**Background**

Toolrooms and inspection benches measure heights and scribe lines from a surface plate. Our customers want a digital height gauge that one person can set quickly and read without a vernier. It sells in the middle of the market, so cost matters, but accuracy comes first. We make hand measuring tools and expect to sell 4,000 a year.

**Goals**

- Measure from the plate itself up to 300 mm, in steps of 0.01 mm, with an error of at most 0.04 mm.
- Keep its origin when moved fast or with the display off.
- Cross the full range in 10 s by hand, with at most 8 N at the fingers, and still settle on a single 0.01 mm step.
- Stay at its height when let go. Locked, hold 50 N along the column.
- Show digits at least 9 mm high. Offer power, origin, zero, inch/metric and hold.
- Run 15,000 hours on a cell that is changed without tools.

**Constraints**

- Stand on a lapped surface plate.
- Take standard scribers with a 6.35 × 12.7 mm shank, and supply one that marks hardened steel.
- Take our flat data plug, which needs an opening of 10 × 5.8 mm.
- Bear 10 N at the scriber's edge in any direction, with one hand on the base, and 60 N on any hand control.
- Fit a case space of 560 × 270 × 140 mm, scriber included, and weigh at most 5.5 kg.
- Work among dust, fine chips and light oil. Flowing coolant is excluded.
- Moulds may have one side slide at most. Skilled lapping hours are scarce, so hand lapping is for flat faces only.

# The design

## What the scriber's edge asks of everything else

The edge stands about 94 mm to the left of the column's middle, so 10 N up or down on it twists the slider with 10 × 94 = 940 N·mm. Any tilt of the slider in that plane becomes a height error almost one for one. The column's stiffness, the guide and the read-out all follow from this.

The hand loads are 60 N on any hand control. The slider weighs about 6 N (estimate).

| Choice | Taken | Alternative | Why it loses |
|---|---|---|---|
| Column | 35 × 15 mm bar | 25 × 10 mm bar | 4 times the bending: 0.013 mm at the edge instead of 0.003 |
| Side play in the guide | sprung out against one edge | 0.04 mm running fit | 0.04 × 94/104 = 0.036 mm at the edge, nearly the whole error allowed |
| Feed | rack and pinion, 31.4 mm a turn | 2 mm leadscrew | 150 turns for 300 mm |
| Reading | scale on the column | counting pinion turns | 0.08 mm of tooth backlash enters the reading |
| Scriber seat | above or below the jaw | above only | the edge stops 24 mm over the plate |

Column bending with the slider at the top: 940 × 378 / (200,000 × 53,600) × 94 = 0.003 mm.

## A base that a hand can push

The base is cast iron, 160 × 122 mm, with a 100 mm relief in the sole, so that it stands on a rim and the toe under the column. A hump to the right of the column fits the palm, and ribbed grips lie on both flanks.

An upward 10 N at the edge tips the gauge about the far end of the foot with 10 × 235 = 2.35 N·m. The weight resists with at least 45 N × 61 mm = 2.7 N·m. Sideways scribing at 300 mm makes 3.0 N·m, which the weight alone does not hold. The palm must press down on the hump: 50 N over the foot's middle gives 50 × 61 mm = 3.05 N·m, even without the weight.

Two M6 screws from below and two 3 mm dowels fix the column to a seat 57 mm above the plate.

## Keeping the slider square to one edge

The stainless frame embraces the column over 104 mm. Its hardened left wall runs on the column's ground left edge. A bronze gib spring pushes from the right with about 42 N (estimate). That resists tilting with 42 × 52 mm = 2.2 N·m, against 0.94 N·m from the edge.

Two bronze keepers close the channel with 0.04 mm of fore-and-aft play. The scriber lies in the column's middle plane, so this play hardly changes its height.

Friction on both edges is about 2 × 42 × 0.15 = 13 N, twice the slider's weight, so it stays where it is left.

## Fast travel, fine touch

A module 0.5 pinion with 20 teeth climbs the rack. Three hundred millimetres take 9.5 turns. One 0.01 mm step is 0.07 mm at the rim of the 70 mm wheel. Winding up against 19 N of drag (estimate, wipers included) needs (19 + 6) × 5/33.5 = 3.7 N at the crank, plus about 1 N for the wave washer that takes out end play.

Sixty newtons on the crank against a stop puts 60 × 33.5/5 = 400 N on a tooth: 400/(9 × 0.5 × 0.32) = 280 MPa. Shaft and rack are therefore 42CrMo4, hardened and tempered, which yields above 650 MPa.

## Locking beside the guide

A lever turns an M8 screw against the gib and pinches the column. Twenty newtons at 18 mm give 360 N·mm. With about 1.1 mm for pitch and friction, that is 330 N of clamping, and two faces at 0.15 hold about 98 N. The frame's two bridges are 28 mm tall and 6.5 mm thick, thinned to 5.8 mm where they pass the rack, to limit how far the channel spreads.

## Reaching the plate

The frame lands on the base with the slider's underside 57.8 mm above the plate. With the scriber under the jaw, its edge would hang 58.7 mm below that underside, so it reaches the plate with 0.9 mm to spare. A sleeve and thumbscrew squeeze shank and jaw together in either position. The tip is carbide, brazed to a stainless scriber.

## A reading that cannot lose count

A capacitive head on the back of the circuit board reads bars on a glass-epoxy scale across 0.2 mm of air. The bars repeat every 5.12 mm. Their two ends follow waves of 8 and 9 pitches, a pair that repeats only after 8 × 9 × 5.12 = 369 mm. The travel is 319 mm, so each place has its own code. The copper tracks and the chip that reads them are not in the model yet and have to be designed before the reading can be tested.

The data opening lies low in the right wall, more than 5 mm outside the crank's sweep. A felt wiper at each end of the housing keeps chips off the scale.

## Pieces and processes at 4,000 a year

| Pieces | Material | Process | What it asks of the shape |
|---|---|---|---|
| Base | cast iron | sand casting; sole and seat milled and lapped | parting on the middle plane, 1.5° draft, cored sole |
| Column | stainless 420 | milled bar, hardened, ground | soft threaded ends |
| Frame, jaw arm, scriber | stainless 420 | investment casting, hardening, grinding | open channel, grinding stock and run-outs |
| Rack; pinion shaft | 42CrMo4 | sawn and toothed; turned and hobbed | plain rack ends for screws |
| Clamp screw, thumbscrew, crank pin | stainless 303 | turning | thread reliefs on the two screws |
| Wheel collar; crank knob | 11SMnPb30; brass | turning | through square in the collar |
| Scriber clamp | 11SMnPb30 | sawn, broached | through opening |
| Clamp lever | zinc | die casting | draft |
| Keepers, gib, shoe, contacts | phosphor bronze | laser; keepers milled for their 0.3 mm relief, the rest formed | bend radius twice the thickness |
| Housing, rear cover, lid, cap, grips, keys, wheel | ABS | injection moulding | 1.8 mm case walls, one slide at most |
| Key mat; port cap | silicone; NBR | compression moulding | thin webs in the mat |
| Key panel and scale cover; gasket; wipers | PET; foam; felt | die cutting | flat outlines |
| Scale, circuit board | FR4 | etching | flat board back |
| Window; scriber tip | acrylic; tungsten carbide | laser; sintering and grinding | flat sheet; one section |

Bought: display with 10 mm digits, elastomer strips, SR44 cell, sintered bushes, washers, shims, pins, clip and fasteners.

## Building it from the column outwards

1. Glue scale, film and rack into the column's grooves; add screws and cap. Screw the column to the base and check squareness.
2. Fit bushes, shaft, jaw arm and gib to the frame. Lay the frame on the column from behind, close it with the keepers, and set the drag at the gib screws.
3. Fit clamp screw and lever.
4. Stack window, keys, mat, display and board in the housing. Test the unit, then screw it to the frame.
5. Add rear cover, wheel, cell, lid and scriber. Verify against gauge blocks.

## Check against the brief

| Target | Verdict |
|---|---|
| 0 to 300 mm from the plate | met: 0 to 318 mm, scriber under the jaw |
| 0.01 mm steps, 0.04 mm error | to be tested |
| Keeps its origin | code unique over the travel; to be tested |
| Full range in 10 s; settling on one step | 9.5 s if the hand keeps up one turn a second, to be timed; 0.07 mm at the rim, to be tried |
| 8 N at the fingers | about 5 N estimated; to be tested |
| Stays put; 50 N locked | 13 N against 6 N; about 98 N; both to be tested |
| Digits, five functions | met: 10 mm, five keys |
| 15,000 h; cell change | 160 mAh / 8 µA = 20,000 h, current to be tested; sliding lid needs no tools |
| Shank, plate, data plug | met: 6.5 mm slot for 6.35 mm, lapped sole, 10 × 5.8 mm opening |
| Marks hardened steel | carbide edge; to be tested |
| 10 N at the edge | stands only with the palm pressing down when scribing high; the scriber clamp's grip is to be tested |
| 60 N on controls | to be tested, the M3 stop screw and the plastic wheel first |
| Case space | met: 507 × 235 × 122 mm in 560 × 270 × 140 mm |
| 5.5 kg | met: 4.6 kg |
| Dust, chips, oil | open: case joint and rack still need seals, then a test |
| One slide per mould | met: one each for housing, rear cover and top cap |
| Lapping on flat faces only | met: base sole, column seat, tip's sole |
| Middle-market cost | not costed; needs quotes at 4,000 a year before release |

Weak spots that I accept, save the sealing, which stays open:

- The jaw arm's upright adds about 0.006 mm of spring at 10 N, so measuring needs a lighter touch than scribing.
- The fore-and-aft play has no adjustment; worn keepers are replaced.
- The tip's sole needs a last hand lapping after brazing, and its parallelism depends on that.
- The gasket protects only the chip, not the whole case, and the rack has no wiper. Seals for the case joint and a rack wiper have to be worked out before release.
- Resetting the upper gib screw in service may mean taking the wheel off.

design.py (build123d, millimetres) builds the pieces and their assembly, and ends with product, the parts list, where each made piece names the folder of its shop programs. Its other words: bodies: what moves as one, the first standing still; joins: how the copies of a body hold; joints: a tree, each at 0 in the pose drawn; after: joints that move first; holds_by: the pair that keeps a setting, or hand, or load; flexible: thin and springy; stops: copies that meet at the end of a range; couples: gears, screws, belts and cables; order: each copy with the way it comes from, and how far; show: about six seconds of the product at work; comes_out: pulls right out; bends: pressed aside as the other moves; yearly: how many are made in a year; spec: the ratings, loads, sizes and flows of such a product. Part 1 of 2:

FILE: design.py
"""Digital height gauge, 300 mm: a slider with a capacitive read head, wound along a column by rack and pinion."""
from math import acos, cos, degrees, pi, radians, sin, tan

from build123d import *


# Base and grips; the origin lies on the sole, under the middle of the column
BASE_X, FOOT_X, FOOT_D, FOOT_H, RIM_H = -19, 80, 122, 18.5, 16
TOE_W, TOE_BEVEL, SPINE_W, DECK_H = 50, 10, 30, 54.5
SEAT_X, SEAT_W, SEAT_H = (-18.6, 21), 20, 57
HUMP_X, HUMP_Z, HUMP_R, HUMP_T, HUMP_W = 33, -46.6, 111.5, 21, 40
SCOOP_X, SCOOP_R, BLEND, SAND_DRAFT = 30.5, 28, 2.5, 1.5
RELIEF_D, RELIEF_H = 100, 11
BOLTS, BOLT_SEAT, BOLT_BORE, BOLT_HOLE, BOLT_THREAD = [(-10, 0), (10, 0)], 39, 11, 6.6, 15
DOWELS, DOWEL_D, DOWEL_L, DOWEL_IN, DOWEL_PLAY = [(-14.5, -4), (14.5, 4)], 3, 10, 6, 0.02
GRIP_X, GRIP_Z, GRIP_KNEE, GRIP_R = (-15, 106), (21.8, 49.5), 61, 100
GRIP_T, GRIP_GAP, GRIP_PITCH, GRIP_RIBS = 2.5, 0.7, 2.7, 42

# Column, scale, rack and cap; heights count from the column's foot
COL_W, COL_T, COL_L, COL_BEVEL = 35, 15, 438, 0.5
SCALE_W, FILM_T, FILM_NOTCH, EARTH_Z, EARTH_HOLE = 13, 0.2, 3.6, 2.5, 1.8
SCALE_T, SCALE_GROOVE, SCALE_PITCH, EARTH_THREAD = 0.8, 1.2, 5.12, 4
GLUE_T = 0.15  # the scale is bedded until its cover lies 0.05 under the column's face, for an air gap of 0.2
FINGER_X, RECEIVER_X = 2.7, (3.6, 5.9)  # tracks of the encoder, each side of the middle
WAVES, WAVE_H = (8, 9), 1.7  # pitches in one wave of the bars' left and right ends: the pair repeats only after 368 mm
RACK_W, RACK_T, RACK_SCREWS, RACK_THREAD = 10, 3, (9, 433), 6
RACK_HOLE, STOP_HEAD = 3.4, 5.5  # the upper screw's head stops the slider
MODULE, TEETH, PRESSURE, BACKLASH, RACK_GAPS = 0.5, 20, 20, 0.04, range(-73, 145)
STRIP_PLAY, STRIP_END = 0.2, 0.3  # round scale and rack in their grooves
CAP_H, CAP_EDGE, CAP_WALL = 12, 8.5, 2
TENON_W, TENON_T, TENON_H, TENON_R, CAP_SCREW_Z, CAP_SEAT = 20, 10.4, 7.5, 4, 3.8, 7.3

# Slider pieces: X to the right, Y up from the slider's underside, Z from the column's middle toward the reader
SLIDER_H = 165.5
CASE_X, CASE_Y, FACE = (-29.5, 33.7), (3, 113.2), 16.5
BAND_X, BAND_Y, BAND_Z = (-36.5, 21.2), (0, 110.2), 13.5
PARTING, WALL, BACK, CROWN, GAP = 6, 1.8, 15.5, 22.5, 0.3
INSIDE = FACE - WALL
BEZEL_X, BEZEL_Y, VIEW_X, VIEW_Y = (-25, 29), (71, 103), (-16.5, 20.5), (75.5, 93.5)
PANEL_X, PANEL_Y, PANEL_T = (2.3, 29), (10, 70.6), 0.25
KEY_X, KEY_Y, KEY_PITCH = 9.7, 17.7, 11.35
ROUND_KEY, OVAL_KEY, KEY_RING = (6.2, 6.2), (5.6, 2.6), 1
KEY_FLANGE, KEY_STROKE = 1, 0.5
KEYS = [((KEY_X, KEY_Y + k * KEY_PITCH), OVAL_KEY if k % 2 else ROUND_KEY) for k in range(5)]
LID_X, LID_Y, LID_Z, LID_RIBS, RIB_PITCH = (-29.2, -6.5), (13.6, 30.4), 17.3, 9, 2.5
LID_PLAY, TONGUE, BARB_X, BARB_W, BARB_H = 0.2, 3, -2, 1.4, 0.6
CELL_AT, CELL_D, CELL_T, CELL_Z = (-18.5, 22), 11.6, 5.4, 10.4  # IEC SR44
BOARD_X, BOARD_Y, BOARD_Z, BOARD_T = (-31, 31.4), (12.3, 103.7), 7.65, 2
BOARD_TOP = BOARD_Z + BOARD_T
BOSS_X, BOARD_HOLE, HEAD_ROOM = (-26, 28.2), 2.4, (4.7, 2)
HOUSING_SCREWS, BOARD_SCREWS = [[(x, y) for x in BOSS_X for y in rows] for rows in ((38, 78), (52, 96.5))]
BOARD_PINS, BOARD_PIN_D, BOARD_PIN_L, BOARD_PIN_HOLE = [(-20, 32), (-20, 100.5)], 2, 10, 2.05  # ISO 8752, both in the frame's reference wall
WINDOW_W, WINDOW_H, WINDOW_T, WINDOW_Z = 40, 21, 1, 13.7
LCD_W, LCD_H, LCD_PLATE, LCD_LEDGE, LCD_Z, LCD_SQUEEZE = 42, 26, 0.7, 2, 12.2, 0.45
MAT_W, MAT_Y, MAT_T, MAT_SQUEEZE = 13, (12.5, 68.3), 1, 0.15
MAT_PEGS, PEG_D = [(KEY_X + side * 4.3, KEY_Y + (2 + 1.5 * side) * KEY_PITCH) for side in (-1, 1)], 2.2
GASKET_X, GASKET_Y, GASKET_W, GASKET_T, GASKET_R, GASKET_SQUEEZE = (-22.5, 1.5), (37.5, 69), 3.2, 2, 4, 0.65
PORT_Y, PORT_Z = (16, 26), (7.4, 13.2)  # a plug passes below the crank's sweep and above the base's hump
FLAP_T, FLAP_TAB = 1.2, 5
WIPER_H, WIPER_T, WIPER_SQUEEZE = 5, 1, 0.3
NOTCH_X, NOTCH_Y, SIDE_SCREW = 25.8, 85, (9.5, -3)

# Frame, gib and slider clamp
FRAME_X, FRAME_Y, FRAME_BACK, BRIDGE = (-22, 25.5), (6, 110), -11.5, 28
CHANNEL_X, CHANNEL_Z, RACK_ROOM, EAR_Z = (-COL_W / 2, 19.5), COL_T / 2 + 0.02, 14, 4.65
BRIDGE_Z, HEEL_Y = (-14, -CHANNEL_Z - 0.7), -0.8  # the frame's heel lands on the base before the case does
KEEPER_X, KEEPER_W, KEEPER_T, KEEPER_HOLE, KEEPER_THREAD, KEEPER_RELIEF = (-19.8, 22.5), 6, 1.5, 2.2, 4.5, (14, 0.3)
KEEPER_Y = (FRAME_Y[0] + KEEPER_W / 2, FRAME_Y[1] - KEEPER_W / 2)
COVER_SCREWS, COVER_BOSS = [(x, y) for x in (-12, 12) for y in (24, 92)], 9.8
POST_X, POST_D, POST_THREAD = 31.7, 6.5, 6
GIB_W, GIB_T, GIB_SCREWS, BOW_L, BOW_H = 12, 0.5, (29.5, 86.5), 22, 1
BOW_FREE = 3.5  # degrees that each bow is bent further than it sits, for about 21 N
LEVER_AT, LEVER_X, LEVER_T, LEVER_L, LEVER_SWING, LUG_Z = (102, -3), 26.5, 6, 23, 117.5, 3.8
CLAMP_D, CLAMP_PITCH, SOCKET_H, LEVER_THREAD = 8, 1.25, 3.5, 4.5

# Feed; places along the shaft are X
PITCH_R = MODULE * TEETH / 2
AXLE = (66, -(COL_T / 2 - MODULE + PITCH_R))
SHIELD_X, SHIELD_H, SHIELD_Z, SHIELD_R = (31, 35), 32, -19.5, 10
LEFT_BUSH, RIGHT_BUSH, BUSH_FLANGE, RUNNING = (6, 10, 6), (8, 12, 12), 2, 0.04  # ISO 2795
WAVE_GAP, THRUST_T, CLIP_T, PINION_W = 0.6, 0.2, 0.7, 9
SHIM_T = 0.5  # picked in steps of 0.1 to give the wave washer its working height
LEFT_BUSH_X = FRAME_X[0] - BUSH_FLANGE
CLIP_X = LEFT_BUSH_X - SHIM_T - CLIP_T
SHAFT_X, SQUARE, INSERT_D = (-26.9, 53), 6, 12
COLLAR_X, HUB_X = (SHIELD_X[1] + WAVE_GAP + 2 * THRUST_T, 40.5), (40.5, 46.6)
COLLAR_L = HUB_X[1] - COLLAR_X[0]
WHEEL_X, WHEEL_D, WHEEL_T, DISH_D, WHEEL_WALL = 39.5, 70, 11.5, 42, 2.6
CRANK_R, CRANK_BOSS, KNOB_D, KNOB_L, NECK_D, NECK_L, PIN_HEAD = 33.5, 11, 9, 12.6, 7, 2.6, 3.8
KNOB_BORE, KNOB_PLAY, SPIGOT_L, SPIGOT_HOLE = 5, 0.3, 10, 4
KNURL_GRIP = 0.06  # interference
SPIGOT_D = SPIGOT_HOLE + KNURL_GRIP

# Jaw and scriber; the shank is the inch standard, 6.35 x 12.7
SHANK_T, SHANK_H = 6.35, 12.7
ARM_X, JAW_X, JAW_Y, JAW_H = (-33.7, FRAME_X[0]), -59.5, -17, 12
ARM_TOP, ARM_SCREWS, ARM_HOLE, ARM_RELIEF = 30, [(-28, 11.5), (-28, 24.5)], 4.5, 2
POINT_X, SHIN_X, DROP, TOE_H, BEVEL = -93.6, (-73.6, -64), 17, 8, 30
TIP_L, TIP_T, TIP_PROUD, CROOK_R = 8, 2.2, 0.5, 0.8
NOSE = 0.7  # the steel ends blunt over the tip
SLEEVE_X, SLEEVE_W, SLEEVE_T, SLEEVE_H, SLEEVE_FLOOR, SLEEVE_R = -47, 19, 12, 34, 2.5, 1
SLOT_W, SLOT_H = 6.5, 26.5
THUMB_D, THUMB_H, THUMB_L = 12, 5.5, 12.5
LEAF_T, SHOE_W, CONTACT_W, TAB_L, TAB_Z, LIP_W = 0.3, 5.5, 4, 13, (0.8, 3), 3  # shoe and cell contacts
PRELOAD, PLUS_PRELOAD, PLUG_GRIP = 0.25, 0.75, 0.12  # how far springy pieces are drawn into what they press
MINUS_FREE = 2  # degrees that the minus contact is bent further than it is drawn

CUT, UP = Mode.SUBTRACT, (Align.CENTER, Align.CENTER, Align.MIN)


def mid(span):
    return sum(span) / 2


def size(span):
    return span[1] - span[0]


def about(centre, width):
    return centre - width / 2, centre + width / 2


def grown(span, by):
    return span[0] - by, span[1] + by


# Centre lines of the bent strips, as (x, z)
GIB_ENDS = grown(FRAME_Y, 0.2 + GIB_T / 2)
GIB_PATH = [(GIB_ENDS[0], 5), (GIB_ENDS[0], 0), *[(y + k * BOW_L / 2, 0 if k else BOW_H) for y in GIB_SCREWS for k in (-1, 0, 1)], (GIB_ENDS[1], 0), (GIB_ENDS[1], 5)]
SHOE_X, SHOE_H = SLEEVE_W / 2 + 0.5, SLEEVE_H - SLEEVE_FLOOR - JAW_H - SHANK_H + 0.3
SHOE_PATH = [(2.5 - SHOE_X, SHOE_H), (-SHOE_X, SHOE_H), (-SHOE_X, 0), (SHOE_X, 0), (SHOE_X, SHOE_H), (SHOE_X - 2.5, SHOE_H)]
MINUS_RISE = CELL_Z - BOARD_TOP - LEAF_T + PRELOAD
MINUS_PATH = [(-11.5, 0), (-8.5, 0), (2.5, MINUS_RISE), (4, MINUS_RISE - 0.25)]
PLUS_PATH = [(4, 0), (0, 0), (0, 3.3), (0.9, 4.9)]  # the flared lip leads the cell in
PLUS_W = TAB_L + (CONTACT_W + LIP_W) / 2
PLUS_CUTS = (-PLUS_W / 2, PLUS_W / 2 - CONTACT_W), (LIP_W - PLUS_W / 2, PLUS_W / 2)  # beside the foot and beside the lip
PLUS_AT = (CELL_AT[0] + CELL_D / 2 + LEAF_T / 2 - PLUS_PRELOAD, CELL_AT[1] + TAB_L)
CONTACT_FEET = [(PLUS_AT[0] + 2.4, PLUS_AT[1]), (CELL_AT[0] + MINUS_PATH[0][0] + 1.5, CELL_AT[1])]


def patch(x, y, z, r=0):
    with BuildSketch(Plane.XY.offset(z)) as sketch:
        with Locations((mid(x), mid(y))):
            RectangleRounded(size(x), size(y), r) if r else Rectangle(size(x), size(y))
    return sketch.sketch


def block(x, y, z, r=0, taper=0, mode=Mode.ADD):
    """Feature: a rectangle over the spans x and y, extruded from z[0] to z[1]."""
    extrude(patch(x, y, z[0], r), amount=size(z), taper=taper, mode=mode)


def rounds(places, d, span, taper=0, mode=Mode.ADD, plane=Plane.XY):
    """Feature: bosses or holes, extruded over a span along the plane's normal."""
    with BuildSketch(plane.offset(span[0])) as sketch:
        with Locations(*places):
            Circle(d / 2)
    extrude(sketch.sketch, amount=size(span), taper=taper, mode=mode)


def turned(profile, mode=Mode.ADD):
    """Feature: a closed profile of (diameter, z), revolved about Z."""
    with BuildSketch(Plane.XZ) as sketch:
        Polygon(*[(d / 2, z) for d, z in profile], align=None)
    return revolve(sketch.sketch, Axis.Z, mode=mode)


def bent(path, t, width):
    """Feature: a strip along a centre line, with inner radii of twice its thickness."""
    with BuildSketch(Plane.XZ) as sketch:
        with BuildLine():
            FilletPolyline(*path, radius=2.5 * t)
        trace(line_width=t)
    extrude(sketch.sketch, amount=width / 2, both=True)


def top_edges(builder):
    return builder.faces().sort_by(Axis.Z)[-1].outer_wire().edges()


def corner(builder, at):
    return builder.vertices().sort_by_distance((*at, 0))[0]


# ---- Base and column

def grip_outline(more=0):
    left, (low, high) = GRIP_X[0] - more, grown(GRIP_Z, more)
    with BuildSketch() as sketch:
        with BuildLine():
            sides = Polyline((GRIP_KNEE, high), (left, high), (left, low), (GRIP_X[1] + 2.5 * more, low))
            RadiusArc(sides @ 1, sides @ 0, -GRIP_R)
        make_face()
        fillet(sketch.vertices(), 2.8 + more)
    return sketch.sketch


def base_casting(stock=0):
    """Parted on the middle plane; stock stands on sole and seat."""
    lean, left = tan(radians(SAND_DRAFT)), BASE_X - 10
    with BuildPart() as foot:
        with BuildSketch(Plane.XY.offset(-10)) as plan:
            add(patch((left, FOOT_X), about(0, TOE_W), 0))
            with Locations((FOOT_X, 0)):
                Circle(FOOT_D / 2)
            split(bisect_by=Plane.XZ)
            fillet(corner(plan, (FOOT_X - FOOT_D / 2, -TOE_W / 2)), 8)
        extrude(amount=DECK_H)
        with BuildSketch(Plane.YZ):
            with BuildLine():
                edge = FOOT_D / 2 + 1
                crown = ThreePointArc((-edge, RIM_H), (0, FOOT_H), (edge, RIM_H))
                Polyline(crown @ 0, (-edge, -stock), (0, -1.7 * stock), (edge, -stock), crown @ 1)
            make_face()
        extrude(amount=2 * FOOT_D, both=True, mode=Mode.INTERSECT)
        fillet([e for e in foot.edges() if e.center().Z > RIM_H - 1 and e.center().Y < -SPINE_W / 2], BLEND)
    with BuildPart() as casting:
        with BuildSketch(Plane.XY.offset(HUMP_Z)) as palm:
            add(patch((HUMP_X, HUMP_X + HUMP_R), about(0, SPINE_W), 0))
            with Locations((HUMP_X + HUMP_R, 0)):
                Ellipse(HUMP_T / 2, HUMP_W / 2)
            split(bisect_by=Plane.XZ)
            fillet(corner(palm, (HUMP_X + HUMP_R, -HUMP_W)), 4)
        revolve(axis=Axis((HUMP_X, 0, HUMP_Z), (0, -1, 0)), revolution_arc=90)
        block((left, HUMP_X), (-SPINE_W / 2, 0), (0, DECK_H + 1))
        split(bisect_by=Plane.XY.offset(RIM_H - 1))
        with BuildSketch(Plane.XZ.offset(HUMP_W)):  # deck and thumb scoop
            with Locations((SCOOP_X - FOOT_X / 2, DECK_H + SCOOP_R)):
                SlotCenterToCenter(FOOT_X, 2 * (SCOOP_R + HUMP_W * lean))
        extrude(amount=-HUMP_W - 1, taper=SAND_DRAFT, mode=CUT)
        fillet([e for e in casting.edges(Select.NEW) if e.center().X > BASE_X and e.center().Y < -1], 2)
        add(foot.part)
        fillet([e for e in casting.edges(Select.NEW) if e.center().Y < -1], BLEND)
        with BuildSketch():  # nose
            Polygon((BASE_X, 0), (left, 0), (left, -TOE_W), (BASE_X + TOE_BEVEL, -TOE_W / 2 - 1), (BASE_X + SPINE_W / 2 * lean, -SPINE_W / 2 + 0.5), align=None)
        extrude(amount=SEAT_H, both=True, mode=CUT)
        with BuildSketch(Plane.XZ):  # column seat
            add(patch(SEAT_X, (DECK_H - 5, SEAT_H + stock + 0.5), 0, 1.5))
        extrude(amount=SEAT_W / 2, taper=SAND_DRAFT)
        extrude(Plane.XZ.offset(SPINE_W / 2) * grip_outline(GRIP_GAP), amount=-GRIP_T, taper=3, mode=CUT)
        mirror(about=Plane.XZ)
    return casting.part


def sole_core(reach=0):
    with BuildPart() as core:
        rounds([(FOOT_X, 0)], RELIEF_D, (-reach, RELIEF_H))
        fillet(top_edges(core), 4)
    return core.part


def make_base():
    with BuildPart() as base:
        add(base_casting())
        block(grown(SEAT_X, 1), about(0, SPINE_W), (SEAT_H, SEAT_H + 2), mode=CUT)
        add(sole_core(), mode=CUT)
        rounds(BOLTS, BOLT_BORE, (0, BOLT_SEAT), mode=CUT)
        rounds(BOLTS, BOLT_HOLE, (0, SEAT_H), mode=CUT)
        rounds(DOWELS, DOWEL_D, (SEAT_H, SEAT_H - DOWEL_IN - 1.5), mode=CUT)
    return base.part


def make_front_grip():
    with BuildPart() as grip:
        extrude(grip_outline(), amount=GRIP_T, taper=3)
        with BuildSketch(Plane.XZ):
            with Locations(*[(GRIP_X[0] + (k + 1) * GRIP_PITCH, GRIP_T + 1.7) for k in range(GRIP_RIBS)]):
                Circle(2)
        extrude(amount=-DECK_H, mode=CUT)
    return grip.part


def make_rear_grip():
    return mirror(make_front_grip(), Plane.XZ)


def make_column():
    with BuildPart() as column:
        Box(COL_W, COL_T, COL_L, align=UP)
        chamfer(column.edges().filter_by(Axis.Z), COL_BEVEL)
        block(about(0, SCALE_W + STRIP_PLAY), about(-COL_T / 2, 2 * SCALE_GROOVE), (0, COL_L), mode=CUT)
        block(about(0, TENON_W), about(0, TENON_T), (COL_L, COL_L + TENON_H))
        fillet(column.edges(Select.LAST).filter_by(Axis.Y).group_by(Axis.Z)[0], TENON_R)
        block(about(0, RACK_W + STRIP_PLAY), about(COL_T / 2, 2 * RACK_T), (0, COL_L + TENON_H), mode=CUT)
        rounds(BOLTS, 6, (0, BOLT_THREAD), mode=CUT)
        rounds(DOWELS, DOWEL_D + DOWEL_PLAY, (0, DOWEL_IN), mode=CUT)
        rounds([(0, COL_L + CAP_SCREW_Z)], 3, about(0, COL_T), mode=CUT, plane=Plane.XZ)
        rounds([(0, z) for z in RACK_SCREWS], 3, (-COL_T, RACK_T + RACK_THREAD - COL_T / 2), mode=CUT, plane=Plane.XZ)
        rounds([(0, EARTH_Z)], 1.6, (COL_T, COL_T / 2 - SCALE_GROOVE - EARTH_THREAD), mode=CUT, plane=Plane.XZ)
    return column.part


STRIP_Y = (STRIP_END, COL_L - STRIP_END)
MESH_Y = SLIDER_H + AXLE[0] - SEAT_H


def make_scale():
    with BuildPart() as strip:
        block(about(0, SCALE_W), STRIP_Y, (0, SCALE_T))
        rounds([(0, EARTH_Z)], EARTH_HOLE, (0, SCALE_T), mode=CUT)
    return strip.part


def make_scale_cover():
    with BuildPart() as film:
        with BuildSketch():
            add(patch(about(0, SCALE_W), STRIP_Y, 0))
            SlotCenterToCenter(2 * EARTH_Z, FILM_NOTCH, rotation=90, mode=CUT)
        extrude(amount=FILM_T)
    return film.part


def make_rack():
    flank = tan(radians(PRESSURE))
    root, mouth = [(pi * MODULE / 2 + BACKLASH) / 2 + k * MODULE * flank for k in (-1.25, 1)]
    gap = [(-mouth, 0), (-root, 2.25 * MODULE), (root, 2.25 * MODULE), (mouth, 0)]
    teeth = [(MESH_Y + k * pi * MODULE + y, z) for k in RACK_GAPS for y, z in gap]
    with BuildPart() as rack:
        with BuildSketch(Plane.YZ):
            Polygon((STRIP_Y[0], RACK_T), (STRIP_Y[0], 0), *teeth, (STRIP_Y[1], 0), (STRIP_Y[1], RACK_T), align=None)
        extrude(amount=RACK_W / 2, both=True)
        with Locations(Pos(0, RACK_SCREWS[0], 0) * Rot(180, 0, 0)):
            CounterSinkHole(RACK_HOLE / 2, RACK_HOLE, counter_sink_angle=90)
        rounds([(0, RACK_SCREWS[1])], RACK_HOLE, (0, RACK_T), mode=CUT)
    return rack.part


def cap_body(wall=0):
    with BuildPart() as body:
        block(about(0, COL_W - 2 * wall), about(0, COL_T - 2 * wall), (0, CAP_H + 1), 0.8, 1.5)
        with BuildSketch(Plane.XZ):
            with BuildLine():
                dome = ThreePointArc((-COL_W / 2, CAP_EDGE - wall), (0, CAP_H - wall), (COL_W / 2, CAP_EDGE - wall))
                Polyline(dome @ 0, (-COL_W, 0), (COL_W, 0), dome @ 1)
            make_face()
        extrude(amount=COL_T, both=True, mode=Mode.INTERSECT)
        fillet(top_edges(body), 0.5)
    return body.part


def cap_room():
    with BuildPart() as room:
        add(cap_body(CAP_WALL))
        block(about(0, RACK_W - 0.4), (COL_T / 2 - RACK_T, COL_T), (CAP_H, 0), taper=0.5, mode=CUT)  # pad that the screw clamps to the groove's floor
    return room.part


def cap_hole():
    with BuildPart() as hole:
        rounds([(0, CAP_SCREW_Z)], 3.4, (-COL_T, RACK_T - COL_T / 2), plane=Plane.XZ)
        rounds([(0, CAP_SCREW_Z)], 6, (-COL_W, -CAP_SEAT), plane=Plane.XZ)
    return hole.part


def make_top_cap():
    with BuildPart() as cap:
        add(cap_body())
        add([cap_room(), cap_hole()], mode=CUT)
    return cap.part


# ---- Slider mechanism

BRIDGES = [(FRAME_Y[0], FRAME_Y[0] + BRIDGE), (FRAME_Y[1] - BRIDGE, FRAME_Y[1])]


def frame_casting():
    with BuildPart() as frame:
        block(FRAME_X, FRAME_Y, (FRAME_BACK, BOARD_Z))
        block(CHANNEL_X, FRAME_Y, (-CHANNEL_Z, BOARD_Z), mode=CUT)
        block(about(0, RACK_ROOM), FRAME_Y, (BRIDGE_Z[1], 0), mode=CUT)
        for y in BRIDGES:  # deep bridges keep the channel from opening under the clamp
            block(FRAME_X, y, (BRIDGE_Z[0], FRAME_BACK))
        block(about(0, RACK_ROOM), (HEEL_Y, FRAME_Y[0]), (FRAME_BACK, BRIDGE_Z[1]))
        block(CHANNEL_X, grown(FRAME_Y, -BRIDGE), (FRAME_BACK, 0), 3, mode=CUT)
        block((ARM_X[0], FRAME_X[0]), (FRAME_Y[0], ARM_TOP), (FRAME_BACK, -SHANK_T / 2))  # seat of the arm
        for x, y in HOUSING_SCREWS[:2]:  # ears and flange under the board
            block((x - 3.5, FRAME_X[0] + 2), about(y, 7), (EAR_Z, BOARD_Z), 1.5)
        block((FRAME_X[1] - 2, BOARD_X[1]), (HOUSING_SCREWS[0][1] - 3.5, FRAME_Y[1]), (EAR_Z, BOARD_Z), 1.5)
        block((FRAME_X[1] - 2, BOARD_X[1]), (FRAME_Y[1] - 4, FRAME_Y[1]), (LUG_Z, EAR_Z), 1.5)  # the freed lever rests here
        rounds([AXLE], LEFT_BUSH[1] + 4, (FRAME_X[0], CHANNEL_X[0] - 0.5), plane=Plane.YZ)
        rounds([AXLE], RIGHT_BUSH[1] + 5, (CHANNEL_X[1], SHIELD_X[0]), plane=Plane.YZ)
        block((FRAME_X[1], SHIELD_X[0]), about(AXLE[0], RIGHT_BUSH[1] + 5), (AXLE[1], EAR_Z))
        rounds([SIDE_SCREW], POST_D, (FRAME_X[1], POST_X), plane=Plane.YZ)
        with BuildSketch(Plane.YZ.offset(SHIELD_X[0])) as shield:
            add(patch(about(AXLE[0], SHIELD_H), (SHIELD_Z, PARTING - GAP), 0))
            fillet(shield.vertices().group_by(Axis.Y)[0], SHIELD_R)
        extrude(amount=size(SHIELD_X))
        split(bisect_by=Plane.XY.offset(SHIELD_Z))
    return frame.part


def make_frame():
    with BuildPart() as frame:
        add(frame_casting())
        for y in KEEPER_Y:
            block(CASE_X, about(y, KEEPER_W + GAP), (CHANNEL_Z, FACE), mode=CUT)
            rounds([(x, y) for x in KEEPER_X], 2, (CHANNEL_Z - KEEPER_THREAD, FACE), mode=CUT)
        rounds(HOUSING_SCREWS, BOARD_HOLE, (EAR_Z, BOARD_Z), mode=CUT)
        rounds(BOARD_SCREWS[2:], HEAD_ROOM[0], (BOARD_Z, BOARD_Z - HEAD_ROOM[1]), mode=CUT)
        rounds(BOARD_PINS, BOARD_PIN_D, (BOARD_Z, BOARD_TOP - BOARD_PIN_L - GAP), mode=CUT)
        rounds(COVER_SCREWS, 3, (BRIDGE_Z[0], 0), mode=CUT)
        rounds(ARM_SCREWS, 4, (FRAME_BACK, 0), mode=CUT)
        rounds([AXLE], LEFT_BUSH[1], (CASE_X[0], 0), mode=CUT, plane=Plane.YZ)
        rounds([AXLE], RIGHT_BUSH[1], (0, SHIELD_X[1]), mode=CUT, plane=Plane.YZ)
        rounds([(y, 0) for y in GIB_SCREWS], 4, (0, FRAME_X[1]), mode=CUT, plane=Plane.YZ)
        rounds([LEVER_AT], CLAMP_D, (0, FRAME_X[1]), mode=CUT, plane=Plane.YZ)
        rounds([SIDE_SCREW], 3, (POST_X - POST_THREAD, POST_X), mode=CUT, plane=Plane.YZ)
    return frame.part


def make_keeper():
    with BuildPart() as keeper:
        block(grown(KEEPER_X, KEEPER_W / 2), about(0, KEEPER_W), (0, KEEPER_T), 1)
        rounds([(x, 0) for x in KEEPER_X], KEEPER_HOLE, (0, KEEPER_T), mode=CUT)
        block(about(0, KEEPER_RELIEF[0]), about(0, KEEPER_W), (0, KEEPER_RELIEF[1]), mode=CUT)  # clears the scale
    return keeper.part


def make_gib_spring():
    with BuildPart() as gib:
        bent(GIB_PATH, GIB_T, GIB_W)
    return gib.part


CLAMP_TIP = COL_W / 2 + GIB_T - LEVER_X
CLAMP_THREAD = (CLAMP_TIP + 0.4, -1.5)
CLAMP_SCREW = [(5.4, CLAMP_TIP), (CLAMP_D, CLAMP_TIP + 1.3), (CLAMP_D, CLAMP_THREAD[1]), (6.2, CLAMP_THREAD[1]), (6.2, 0.5), (CLAMP_D, 0.5), (CLAMP_D, SOCKET_H)]


def squared(span):
    """Feature: four flats on a shaft along Z."""
    with BuildSketch(Plane.XY.offset(span[0])) as sketch:
        Circle(SQUARE)
        Rectangle(SQUARE - RUNNING, SQUARE - RUNNING, mode=CUT)
    extrude(sketch.sketch, amount=size(span), mode=CUT)


def make_clamp_screw():
    with BuildPart() as screw:
        turned([(0, CLAMP_TIP), *CLAMP_SCREW, (0, SOCKET_H)])
        squared((0, SOCKET_H))
        rounds([(0, 0)], 3, (SOCKET_H, SOCKET_H - LEVER_THREAD), mode=CUT)
    return screw.part


def lever_socket():
    """Eight points: the lever is reset on the screw's square in steps of 45 degrees."""
    with BuildPart() as socket:
        for turn in (0, 45):
            extrude(Rot(0, 0, turn) * patch(about(0, SQUARE), about(0, SQUARE), SOCKET_H, 0.4), amount=-SOCKET_H, taper=-2)
    return socket.part


def make_clamp_lever():
    with BuildPart() as lever:
        with BuildSketch() as plan:
            Circle(5.5)
            SlotCenterPoint((LEVER_L / 2, 0), (LEVER_L, 0), 4.5)
            with Locations(*[(LEVER_L - 1 - k * RIB_PITCH, 2.9) for k in range(4)]):  # thumb ribs
                Circle(1, mode=CUT)
            fillet(plan.vertices().filter_by_position(Axis.X, 4, 6), 4)
        extrude(amount=LEVER_T, taper=1.5)
        add(lever_socket(), mode=CUT)
        turned([(0, SOCKET_H), (3.3, SOCKET_H), (3.4, LEVER_T - 1.7), (6.8, LEVER_T), (0, LEVER_T)], CUT)
    return lever.part


JOURNALS = (LEFT_BUSH[0] - RUNNING, RIGHT_BUSH[0] - RUNNING)
SHOULDER_X, NUT_THREAD, PINION_D = LEFT_BUSH_X + LEFT_BUSH[2] + GAP, (HUB_X[1] + 1.2, SHAFT_X[1]), MODULE * (TEETH + 2)
SHAFT_LEFT = [(5.4, SHAFT_X[0]), (JOURNALS[0], SHAFT_X[0] + 0.3), (JOURNALS[0], CLIP_X), (5, CLIP_X), (5, CLIP_X + 0.8), (JOURNALS[0], CLIP_X + 0.8),
              (JOURNALS[0], SHOULDER_X), (JOURNALS[1], SHOULDER_X), (JOURNALS[1], -PINION_W / 2), (PINION_D, -PINION_W / 2)]
SHAFT_RIGHT = [(PINION_D, PINION_W / 2), (JOURNALS[1], PINION_W / 2), (JOURNALS[1], HUB_X[1] - 0.4),
               (3.9, HUB_X[1] - 0.4), (3.9, NUT_THREAD[0]), (5, NUT_THREAD[0]), (5, SHAFT_X[1] - 0.6), (3.8, SHAFT_X[1])]


def tooth_gap():
    """The gap between two involute teeth, about the X axis."""
    def involute(r):
        angle = acos(PITCH_R * cos(radians(PRESSURE)) / r)
        return tan(angle) - angle

    half = (pi * MODULE / 2 + BACKLASH) / (2 * PITCH_R) - involute(PITCH_R)
    radii = (PITCH_R - 0.6 * MODULE, PITCH_R, PITCH_R + 1.2 * MODULE)
    with BuildSketch() as gap:
        with BuildLine():
            flanks = [ThreePointArc(*[Vector(r, 0).rotate(Axis.Z, side * degrees(half + involute(r))) for r in radii]) for side in (-1, 1)]
            Polyline(flanks[0] @ 0, *[(f @ 0).normalized() * (PITCH_R - 1.25 * MODULE) for f in flanks], flanks[1] @ 0)
            Line(flanks[0] @ 1, flanks[1] @ 1)
        make_face()
    return gap.sketch


def make_pinion_shaft():
    gap = tooth_gap()
    with BuildPart() as shaft:
        turned([(0, SHAFT_X[0]), *SHAFT_LEFT, *SHAFT_RIGHT, (0, SHAFT_X[1])])
        with BuildSketch():
            with PolarLocations(0, TEETH, 180 / TEETH):
                add(gap)
        extrude(amount=PINION_W / 2, both=True, mode=CUT)
        squared((COLLAR_X[0], HUB_X[1]))
    return shaft.part


COLLAR = [(10.5, 0), (10.5, 2), (15, 2), (15, size(COLLAR_X)), (INSERT_D, size(COLLAR_X)), (INSERT_D, COLLAR_L)]


def make_wheel_collar():
    """The wheel is moulded onto its knurled end."""
    with BuildPart() as collar:
        turned([(0, 0), *COLLAR, (0, COLLAR_L)])
        block(about(0, SQUARE), about(0, SQUARE), (0, COLLAR_L), mode=CUT)
    return collar.part


def wheel_room():
    """The hollow behind rim and dish."""
    floor, roof, wall = HUB_X[0] - WHEEL_X, WHEEL_T - WHEEL_WALL, 2 * WHEEL_WALL
    with BuildPart() as room:
        turned([(0, 0), (WHEEL_D - wall, 0), (WHEEL_D - wall - 1, roof), (DISH_D + wall, roof), (DISH_D + wall - 3, floor), (0, floor)])
        rounds([(0, CRANK_R)], CRANK_BOSS - 1, (WHEEL_T, 0), 1.5, CUT)
    return room.part


def make_handwheel(bore=SPIGOT_HOLE, taper=0):
    floor, hub, hub_d = HUB_X[0] - WHEEL_X + WHEEL_WALL, HUB_X[1] - WHEEL_X, INSERT_D + 2 * WHEEL_WALL
    with BuildPart() as wheel:
        turned([(0, 0), (WHEEL_D, 0), (WHEEL_D - 1, WHEEL_T), (DISH_D, WHEEL_T), (DISH_D - 3, floor), (hub_d + 0.5, floor), (hub_d, hub), (0, hub)])
        rounds([(0, CRANK_R)], CRANK_BOSS, (0, WHEEL_T), 2)
        fillet(wheel.edges().group_by(Axis.Z)[-1], 1)
        add(wheel_room(), mode=CUT)
        rounds([(0, 0)], INSERT_D, (0, hub), mode=CUT)
        rounds([(0, CRANK_R)], bore, (WHEEL_T, 0), taper, CUT)
    return wheel.part


KNOB = [(NECK_D, 0), (NECK_D, NECK_L), (KNOB_D - 1, NECK_L), (KNOB_D, NECK_L + 0.5), (KNOB_D, KNOB_L)]
PIN_L = KNOB_L + KNOB_PLAY
PIN = [(SPIGOT_D - 0.6, -SPIGOT_L), (SPIGOT_D, 0.8 - SPIGOT_L), (SPIGOT_D, 0), (KNOB_BORE - 0.1, 0), (KNOB_BORE - 0.1, PIN_L), (KNOB_D, PIN_L), (KNOB_D, PIN_L + 0.3)]
PIN_DOME = PIN_HEAD - 0.3


def make_crank_knob():
    with BuildPart() as knob:
        turned([(KNOB_BORE, 0), *KNOB, (KNOB_BORE, KNOB_L)])
    return knob.part


def make_crank_pin():
    with BuildPart() as pin:
        turned([(0, -SPIGOT_L), *PIN[:-1], (KNOB_D, PIN_L + PIN_HEAD), (0, PIN_L + PIN_HEAD)])
        fillet(top_edges(pin), PIN_DOME)
    return pin.part


# ---- Jaw and scriber

def arm_casting(stock=0):
    with BuildPart() as arm:
        with BuildSketch():
            add(patch((ARM_X[0], ARM_X[1] + stock), (JAW_Y, ARM_TOP), 0))
            add(patch((JAW_X, ARM_X[1] + stock), grown((JAW_Y - JAW_H, JAW_Y), stock), 0))
            with Locations((ARM_X[0], JAW_Y)):  # run-out for the grinding wheel
                Circle(ARM_RELIEF / 2, mode=CUT)
        extrude(amount=SHANK_T / 2 + stock, both=True)
    return arm.part


def make_jaw_arm():
    with BuildPart() as arm:
        add(arm_casting())
        rounds(ARM_SCREWS, ARM_HOLE, about(0, SHANK_T), mode=CUT)
    return arm.part


def make_scriber(stock=0):
    """Its origin is the scribing edge; stock stands round the shank, on the bevel and on the tip's seat."""
    run, shin, heel, end = 1 / tan(radians(BEVEL)), SHIN_X[0] - POINT_X, SHIN_X[1] - POINT_X, ARM_X[0] - 0.2 - POINT_X
    nose, blunt, (low, high) = TIP_T + NOSE, 1.5 * stock, grown((DROP, DROP + SHANK_H), stock)
    with BuildPart() as scriber:
        with BuildSketch() as plan:
            Polygon((TIP_L, TIP_PROUD), (heel, TIP_PROUD), (heel, low), (end, low), (end, high), (shin, high), (shin, TOE_H),
                    ((TOE_H - blunt) * run, TOE_H), (nose * run, nose + blunt), (nose * run, TIP_T - stock), (TIP_L, TIP_T - stock), align=None)
            chamfer(plan.vertices().group_by(Axis.X)[-1], 1.5 + stock)
            chamfer(corner(plan, (shin, high)), 1 + stock)
            fillet(corner(plan, (shin, TOE_H)), CROOK_R)
        extrude(amount=SHANK_T / 2 + stock, both=True)
    return scriber.part


def make_scriber_tip():
    with BuildPart() as tip:
        with BuildSketch():
            Polygon((0, 0), (TIP_L, 0), (TIP_L, TIP_T), (TIP_T / tan(radians(BEVEL)), TIP_T), align=None)
        extrude(amount=SHANK_T / 2, both=True)
    return tip.part


def make_scriber_clamp():
    with BuildPart() as sleeve:
        Box(SLEEVE_W, SLEEVE_T, SLEEVE_H, align=UP)
        fillet(sleeve.edges().filter_by(Axis.X), SLEEVE_R)
        block(about(0, SLEEVE_W), about(0, SLOT_W), (SLEEVE_FLOOR, SLEEVE_FLOOR + SLOT_H), mode=CUT)
        rounds([(0, 0)], 4, (SLOT_H, SLEEVE_H), mode=CUT)
    return sleeve.part


def make_clamp_shoe(path=SHOE_PATH):
    with BuildPart() as shoe:
        bent(path, LEAF_T, SHOE_W)
    return shoe.part


THUMB_THREAD = (0, THUMB_L - 1.6)
THUMBSCREW = [(3, 0), (4, 0.5), (4, THUMB_THREAD[1]), (3, THUMB_THREAD[1]), (3, THUMB_L), (THUMB_D - 1.6, THUMB_L), (THUMB_D, THUMB_L + 0.8),
              (THUMB_D, THUMB_L + THUMB_H - 0.8), (THUMB_D - 1.6, THUMB_L + THUMB_H)]


def make_thumbscrew():
    with BuildPart() as screw:
        turned([(0, 0), *THUMBSCREW, (0, THUMB_L + THUMB_H)])
    return screw.part


# ---- Display unit

def key_outline(shape, more=0):
    with BuildSketch() as sketch:
        Circle(shape[0] / 2 + more) if shape == ROUND_KEY else SlotOverall(shape[0] + 2 * more, shape[1] + 2 * more)
    return sketch.sketch


def round_view(w, h):
    return about(mid(VIEW_X), w), about(mid(VIEW_Y), h)


LID_BAY = (BAND_X[0], LID_X[1] + LID_PLAY), grown(LID_Y, LID_PLAY), (BAND_Z, LID_Z)
RIB_Z = (INSIDE, BOARD_TOP + GAP)
LANES = [about(y, TONGUE + LID_PLAY) for y in grown(LID_BAY[1], (TONGUE + LID_PLAY) / 2)]


def housing_room():
    with BuildPart() as room:
        block(grown(BAND_X, -WALL), grown(BAND_Y, -WALL), (PARTING, BAND_Z - WALL), 0.8, 2)
        block(about(0, COL_W + 1), (CASE_Y[0] + GAP, FRAME_Y[0]), (BAND_Z - WALL, COL_T / 2 + 1.5), taper=2, mode=CUT)  # wall for the lower wiper
        block(grown(CASE_X, -WALL), grown(CASE_Y, -WALL), (PARTING, INSIDE), 0.8, 2)
        block(about(0, COL_W + 4 * GAP), grown(CASE_Y, 5), (PARTING, COL_T / 2 + 0.4), taper=3)
        block(about(0, 5), about(BAND_Y[0], 5), (PARTING, COL_T / 2 + 1.5), taper=3)  # passes the scale's screw
        for lane in LANES:
            block((CASE_X[0], LID_X[1]), lane, (PARTING, INSIDE))
            for x in ((CASE_X[0], BARB_X - 3), about(BARB_X, 2)):  # the barb's way in and its pocket
                block(x, about(mid(lane), BARB_W + 2 * LID_PLAY), (INSIDE, INSIDE + BARB_H + 0.1))
        block(*LID_BAY, mode=CUT)
    return room.part


def port_opening():
    with BuildPart() as port:
        with BuildSketch(Plane.YZ.offset(CASE_X[1] - 3)):
            add(patch(PORT_Y, PORT_Z, 0, 1))
        extrude(amount=30)
    return port.part


def make_housing():
    with BuildPart() as housing:
        block(BAND_X, BAND_Y, (PARTING, BAND_Z), 1.5, 2)
        fillet(top_edges(housing), 0.5)
        for k in (1, 2, 3):  # ribbed band, down the left side and along the bottom
            block(about(BAND_X[0] + 1.8 * k, 0.9), BAND_Y, (BAND_Z, BAND_Z - 0.3), mode=CUT)
        for k in range(1, 20):
            block(about(CASE_X[0] + RIB_PITCH * k, 0.9), (BAND_Y[0], CASE_Y[0] + 1), (BAND_Z, BAND_Z - 0.3), mode=CUT)
        block(CASE_X, CASE_Y, (PARTING, FACE), 1.5, 2)
        fillet(top_edges(housing), 0.8)
        add(housing_room(), mode=CUT)
        # display pocket and bezel
        block(*round_view(LCD_W + 3, LCD_H + 3), RIB_Z, 1, 1)
        block(grown(CASE_X, -1), about(BEZEL_Y[1], 1.2), RIB_Z, taper=1)  # ribs take the push of the elastomer strips
        for x in (*VIEW_X, *about(mid(VIEW_X), size(VIEW_X) / 3)):
            block(about(x, 1.2), (VIEW_Y[1], BEZEL_Y[1]), RIB_Z, taper=1)
        loft([patch(BEZEL_X, BEZEL_Y, INSIDE, 1.5), patch(*round_view(LCD_W + 2, LCD_H + 2), WINDOW_Z, 1)])
        loft([patch(BEZEL_X, BEZEL_Y, FACE, 1.5), patch(VIEW_X, VIEW_Y, INSIDE, 1)], mode=CUT)
        block(*round_view(LCD_W + 0.5, LCD_H + 0.5), (BOARD_TOP, LCD_Z), taper=1, mode=CUT)
        block(*round_view(WINDOW_W + 0.4, WINDOW_H + 0.4), (LCD_Z, WINDOW_Z), 1, mode=CUT)
        block(VIEW_X, VIEW_Y, (WINDOW_Z, INSIDE), 1, mode=CUT)
        # keys
        block(grown(PANEL_X, 0.1), grown(PANEL_Y, 0.1), (FACE - PANEL_T, FACE), 1.5, mode=CUT)
        for at, shape in KEYS:
            extrude(Pos(*at, INSIDE) * key_outline(shape, KEY_RING), amount=WALL + 0.5)
            extrude(Pos(*at, INSIDE) * key_outline(shape, 0.15), amount=WALL + 0.5, mode=CUT)
        for x in about(KEY_X, MAT_W - 2):
            for (_, y), _ in KEYS[::2]:
                block(about(x, 1.2), about(y, 4), (INSIDE, BOARD_TOP + MAT_T - MAT_SQUEEZE), taper=1)
        rounds(MAT_PEGS, PEG_D, (INSIDE, BOARD_TOP + 0.1), 1)
        # rib on the gasket, and screw bosses
        rib = BOARD_TOP + GASKET_T - GASKET_SQUEEZE
        block(grown(GASKET_X, -1), grown(GASKET_Y, -1), (INSIDE, rib), GASKET_R - 1, 1)
        block(grown(GASKET_X, -2.1), grown(GASKET_Y, -2.1), (rib, INSIDE), GASKET_R - 2.1, 1, CUT)
        bosses = HOUSING_SCREWS + BOARD_SCREWS
        rounds(bosses, 4.8, (INSIDE, BOARD_TOP), 1)
        for x, y in bosses:
            block((CASE_X[0] + 1, x) if x < 0 else (x, CASE_X[1] - 1), about(y, 1.2), (INSIDE, BAND_Z - WALL if x < 0 else BOARD_TOP), taper=1)
        rounds(bosses, 1.75, (BOARD_TOP, INSIDE + 0.3), mode=CUT)
        # deck under the battery lid
        block((CASE_X[0], LID_X[1] + WALL), LID_BAY[1], (BAND_Z - WALL, INSIDE))
        rounds(CONTACT_FEET, PEG_D, (INSIDE, BOARD_TOP + LEAF_T), 1)  # these hold the contacts down
        block(*LID_BAY, mode=CUT)
        block(about(CELL_AT[0] - CELL_D / 2, 2.6), about(CELL_AT[1], 6), (BAND_Z, CELL_Z + CELL_T - 0.5), taper=1)  # guides the cell against the side contact
        rounds([CELL_AT], CELL_D + 0.2, (BOARD_TOP, FACE), mode=CUT)
        block(about(PLUS_AT[0] + 0.5, 2.2), (CELL_AT[1] - 3, LID_BAY[1][1]), (BOARD_TOP, BAND_Z), mode=CUT)
        add(port_opening(), mode=CUT)
    return housing.part


def cover_body(wall=0):
    with BuildPart() as body:
        block(grown(CASE_X, -wall), grown(CASE_Y, -wall), (PARTING, -CROWN - 1), 1.5, 1)
        with BuildSketch(Plane.YZ):
            with BuildLine():
                back = ThreePointArc((CASE_Y[0], wall - BACK), (mid(CASE_Y), wall - CROWN), (CASE_Y[1], wall - BACK))
                Polyline(back @ 0, (CASE_Y[0] - 5, FACE), (CASE_Y[1] + 5, FACE), back @ 1)
            make_face()
        extrude(amount=COL_W, both=True, mode=Mode.INTERSECT)
        fillet(body.faces().sort_by(Axis.Z)[0].edges(), 0.8)
        block(grown(BAND_X, -wall), grown(BAND_Y, -wall), (PARTING, wall - BAND_Z), 0.8 if wall else 1.5, 1)
        block((NOTCH_X - wall, 50), (NOTCH_Y - wall, 130), (PARTING, -CROWN - 1), 0.5 + wall, -1, CUT)  # room for the lever
    return body.part


def cover_room():
    with BuildPart() as room:
        add(cover_body(WALL))
        block(about(0, COL_W + 4 * GAP), grown(CASE_Y, 5), (PARTING, -COL_T / 2 - 0.4), taper=1)
        block(about(0, 7.5), about(CASE_Y[1], 8), (PARTING, -COL_T / 2 - 3.5), taper=1)  # passes the stop screw
        block(about(0, RACK_ROOM + 4 * GAP), about(BAND_Y[0], 6), (PARTING, WALL - BAND_Z), taper=1)  # passes the frame's heel
        block(grown(ARM_X, 2 * GAP), about(BAND_Y[0], 6), (PARTING, -SHANK_T / 2 - GAP), taper=1)
        block((CHANNEL_X[1], NOTCH_X + 0.8), (NOTCH_Y - 3, FRAME_Y[1] + 1.3), (PARTING, BRIDGE_Z[0] - GAP), taper=1)
        block((CHANNEL_X[1], BOARD_X[1] + 0.4), about(NOTCH_Y, 6), (PARTING, EAR_Z - GAP), taper=1)
        with BuildSketch(Plane.YZ.offset(SHIELD_X[0] - 1)) as shield:
            with Locations((AXLE[0], mid((SHIELD_Z - GAP, PARTING)))):
                Trapezoid(SHIELD_H + 4 * GAP, PARTING - SHIELD_Z + GAP, 89, rotation=180)
            fillet(shield.vertices().group_by(Axis.Y)[0], SHIELD_R)
        extrude(amount=size(SHIELD_X) + 1)
    return room.part


SIDE_SEAT = CASE_X[1] - 0.6


def cover_hole():
    with BuildPart() as hole:
        rounds([SIDE_SCREW], 3.4, (POST_X - 1, CASE_X[1]), plane=Plane.YZ)
        rounds([SIDE_SCREW], 8, (SIDE_SEAT, SIDE_SEAT + 30), plane=Plane.YZ)
        rounds([(GIB_SCREWS[0], 0)], 3, (POST_X - 1, SIDE_SEAT + 30), plane=Plane.YZ)  # for the lower gib screw's key; the upper lies open under the lever
    return hole.part


def make_rear_cover():
    with BuildPart() as cover:
        add(cover_body())
        add([cover_room(), cover_hole()], mode=CUT)
        rounds(COVER_SCREWS, COVER_BOSS, (-CROWN, BRIDGE_Z[0]), 1)
        add(cover_body(), mode=Mode.INTERSECT)
        rounds(COVER_SCREWS, COVER_BOSS - 3, (-CROWN, BRIDGE_Z[0] - WALL), 1, CUT)
        rounds(COVER_SCREWS, 3.4, (-CROWN, BRIDGE_Z[0]), mode=CUT)
    return cover.part


def make_key_panel():
    with BuildPart() as panel:
        block(PANEL_X, PANEL_Y, (0, PANEL_T), 1.5)
        for at, shape in KEYS:
            extrude(Pos(*at) * key_outline(shape, KEY_RING + 0.15), amount=PANEL_T, mode=CUT)
    return panel.part


def make_key(shape, height, crown):
    with BuildPart() as key:
        extrude(key_outline(shape), amount=height, taper=1)
        fillet(top_edges(key), crown)
        extrude(key_outline(shape, 0.8), amount=-KEY_FLANGE)
        if shape == ROUND_KEY:
            rounds([(0, 0)], 3, (-KEY_FLANGE, height - WALL), 2, CUT)
    return key.part


def make_round_key():
    return make_key(ROUND_KEY, 3.8, 1.4)


def make_oval_key():
    return make_key(OVAL_KEY, 3.1, 0.6)


def make_key_mat():
    top, pill = INSIDE - KEY_FLANGE - BOARD_TOP + PRELOAD, KEY_STROKE + PRELOAD
    with BuildPart() as mat:
        block(about(KEY_X, MAT_W), MAT_Y, (0, MAT_T), 1.5)
        dome = turned([(0, MAT_T), (8.8, MAT_T), (5, 3), (4.8, top), (0, top)], Mode.PRIVATE)
        hollow = turned([(0, 0), (7.6, 0), (7.2, MAT_T), (4.4, 2.5), (3.4, 2.5), (3, pill), (0, pill)], Mode.PRIVATE)
        with Locations(*[at for at, _ in KEYS]):
            add(dome)
            add(hollow, mode=CUT)
        rounds(MAT_PEGS, PEG_D, (0, MAT_T), mode=CUT)
        block(about(KEY_X, 1), (KEY_Y, KEYS[-1][0][1]), (0, 0.3), mode=CUT)  # air passes from dome to dome
    return mat.part


def make_window():
    with BuildPart() as window:
        block(*round_view(WINDOW_W, WINDOW_H), (0, WINDOW_T), 1)
    return window.part


def make_gasket():
    with BuildPart() as gasket:
        block(GASKET_X, GASKET_Y, (0, GASKET_T), GASKET_R)
        block(grown(GASKET_X, -GASKET_W), grown(GASKET_Y, -GASKET_W), (0, GASKET_T), GASKET_R - GASKET_W, mode=CUT)
    return gasket.part


def make_circuit_board():
    with BuildPart() as board:
        block(BOARD_X, BOARD_Y, (0, BOARD_T))
        rounds(HOUSING_SCREWS + BOARD_SCREWS, BOARD_HOLE, (0, BOARD_T), mode=CUT)
        rounds(BOARD_PINS, BOARD_PIN_HOLE, (0, BOARD_T), mode=CUT)
    return board.part


def make_wiper():
    with BuildPart() as wiper:
        block(about(0, COL_W), (-WIPER_H, 0), (0, WIPER_T))
    return wiper.part


def make_minus_contact():
    with BuildPart() as contact:
        bent(MINUS_PATH, LEAF_T, CONTACT_W)
    return contact.part


def make_plus_contact():
    with BuildPart() as contact:
        bent(PLUS_PATH, LEAF_T, PLUS_W)
        for y, z in zip(PLUS_CUTS, ((-LEAF_T, TAB_Z[0]), (TAB_Z[1], CELL_T))):
            block(about(0, CELL_D), y, z, mode=CUT)
    return contact.part


TONGUE_Z = (BAND_Z + 0.1, INSIDE - 0.05)


def lid_room():
    with BuildPart() as room:
        block((LID_X[0] + 1.6, LID_X[1] + 2), grown(LID_Y, -1.6), (TONGUE_Z[0], CELL_Z + CELL_T), 0.5, 1)
        with BuildSketch(Plane.XZ.offset(-CELL_AT[1])):  # ramp that presses the cell down
            with Locations((LID_X[1], CELL_Z + CELL_T)):
                Polygon((-3, 0), (0, 0), (0, 0.9), align=None)
        extrude(amount=CELL_D / 2, both=True)
    return room.part

def make_battery_lid():
    with BuildPart() as lid:
        block(LID_X, LID_Y, (TONGUE_Z[0], LID_Z), 1, 1)
        add(lid_room(), mode=CUT)
        for k in range(LID_RIBS):
            block(about(mid(LID_X) + (k - LID_RIBS // 2) * RIB_PITCH, 1.3), grown(LID_Y, -0.6), (LID_Z, LID_Z + 0.4), 0.4, 15)
        with BuildSketch(Plane.XY.offset(LID_Z)):  # pip that points the way to open
            with Locations((mid(LID_X), mid(LID_Y))):
                RegularPolygon(1.7, 3, rotation=180)
        extrude(amount=0.6, taper=15)
        for y in grown(LID_Y, TONGUE / 2 - 0.3):
            block((LID_X[0], LID_X[1] - 5.5), about(y, TONGUE + 0.6), TONGUE_Z)
        for lane in LANES:  # the tongues end in fingers with a barb
            block((LID_X[0], BARB_X + 1), grown(lane, -LID_PLAY), TONGUE_Z)
            with BuildSketch(Plane.XZ.offset(-mid(lane))):
                with Locations((BARB_X, TONGUE_Z[1])):
                    Polygon((-0.9, 0), (0.9, 0), (-0.2, BARB_H), (-0.5, BARB_H), align=None)
            extrude(amount=BARB_W / 2, both=True)
    return lid.part


def make_port_cap():
    with BuildPart() as cap:
        block(grown(PORT_Y, PLUG_GRIP), grown(PORT_Z, PLUG_GRIP), (0, -WALL), 1)
        block(grown(PORT_Y, -0.5), (BOARD_TOP, PORT_Z[1] - 0.5), (-WALL, -6), 0.5, 1)  # covers the pads
        block(grown(PORT_Y, 1), grown(PORT_Z, 1), (0, FLAP_T), 1.5)
        block(grown(PORT_Y, -1), (PORT_Z[1], PORT_Z[1] + FLAP_TAB), (0, FLAP_T), 1.5)  # pull tab, a little proud of the face
    return cap.part


# ---- Bought parts

def make_display():
    with BuildPart() as lcd:
        block(*round_view(LCD_W, LCD_H), (0, -LCD_PLATE))
        block(*round_view(LCD_W, LCD_H - 2 * LCD_LEDGE), (0, -2 * LCD_PLATE))
    return lcd.part


def make_elastomer_strip():
    with BuildPart() as strip:
        Box(LCD_W - 0.5, LCD_LEDGE - 0.2, LCD_Z - LCD_PLATE - BOARD_TOP + LCD_SQUEEZE, align=UP)
    return strip.part


def make_cell():
    with BuildPart() as cell:
        turned([(0, 0), (CELL_D - 2.6, 0), (CELL_D - 2.6, 0.3), (CELL_D - 1, 0.3), (CELL_D, 0.9), (CELL_D, CELL_T), (0, CELL_T)])
    return cell.part


def make_ring(bore, outside, length):
    with BuildPart() as ring:
        turned([(bore, 0), (outside, 0), (outside, length), (bore, length)])
    return ring.part


def make_bush(bore, seat, length, flange=0):
    """Sold oversize, r6, for a press fit in H7; it hangs from its flange, if it has one."""
    with BuildPart() as bush:
        with Locations((0, 0, flange - length if flange else 0)):
            add(make_ring(bore, seat, length))
        if flange:
            add(make_ring(bore, seat + 2 * flange, flange))
        rims = bush.edges().filter_by(GeomType.CIRCLE).group_by(Axis.Z)
        chamfer(rims[0] + rims[-1], bore / 20)
    return bush.part


def make_wave_washer(bore=8.2, outside=14, t=0.15):
    turns, wave = [radians(10 * k) for k in range(36)], (WAVE_GAP - t) / 2
    rims = [Edge.make_spline([(d / 2 * cos(a), d / 2 * sin(a), wave + wave * cos(3 * a)) for a in turns], periodic=True) for d in (bore, outside)]
    with BuildPart() as washer:
        extrude(Face.make_surface_from_curves(*rims), amount=t, dir=(0, 0, 1))
    return washer.part


def make_dowel(d, length):
    with BuildPart() as dowel:
        Cylinder(d / 2, length, align=UP)
        chamfer(dowel.edges().filter_by(GeomType.CIRCLE), d / 10)
    return dowel.part


def make_spring_pin(d, length, wall=0.4, lead=0.45, slot=0.24):
    with BuildPart() as pin:
        rounds([(0, 0)], d, (0, -length))
        chamfer(pin.edges().filter_by(GeomType.CIRCLE), lead, wall / 2)
        rounds([(0, 0)], d - 2 * wall, (0, -length), mode=CUT)
        block(about(0, slot), (-d, 0), (0, -length), mode=CUT)
    return pin.part
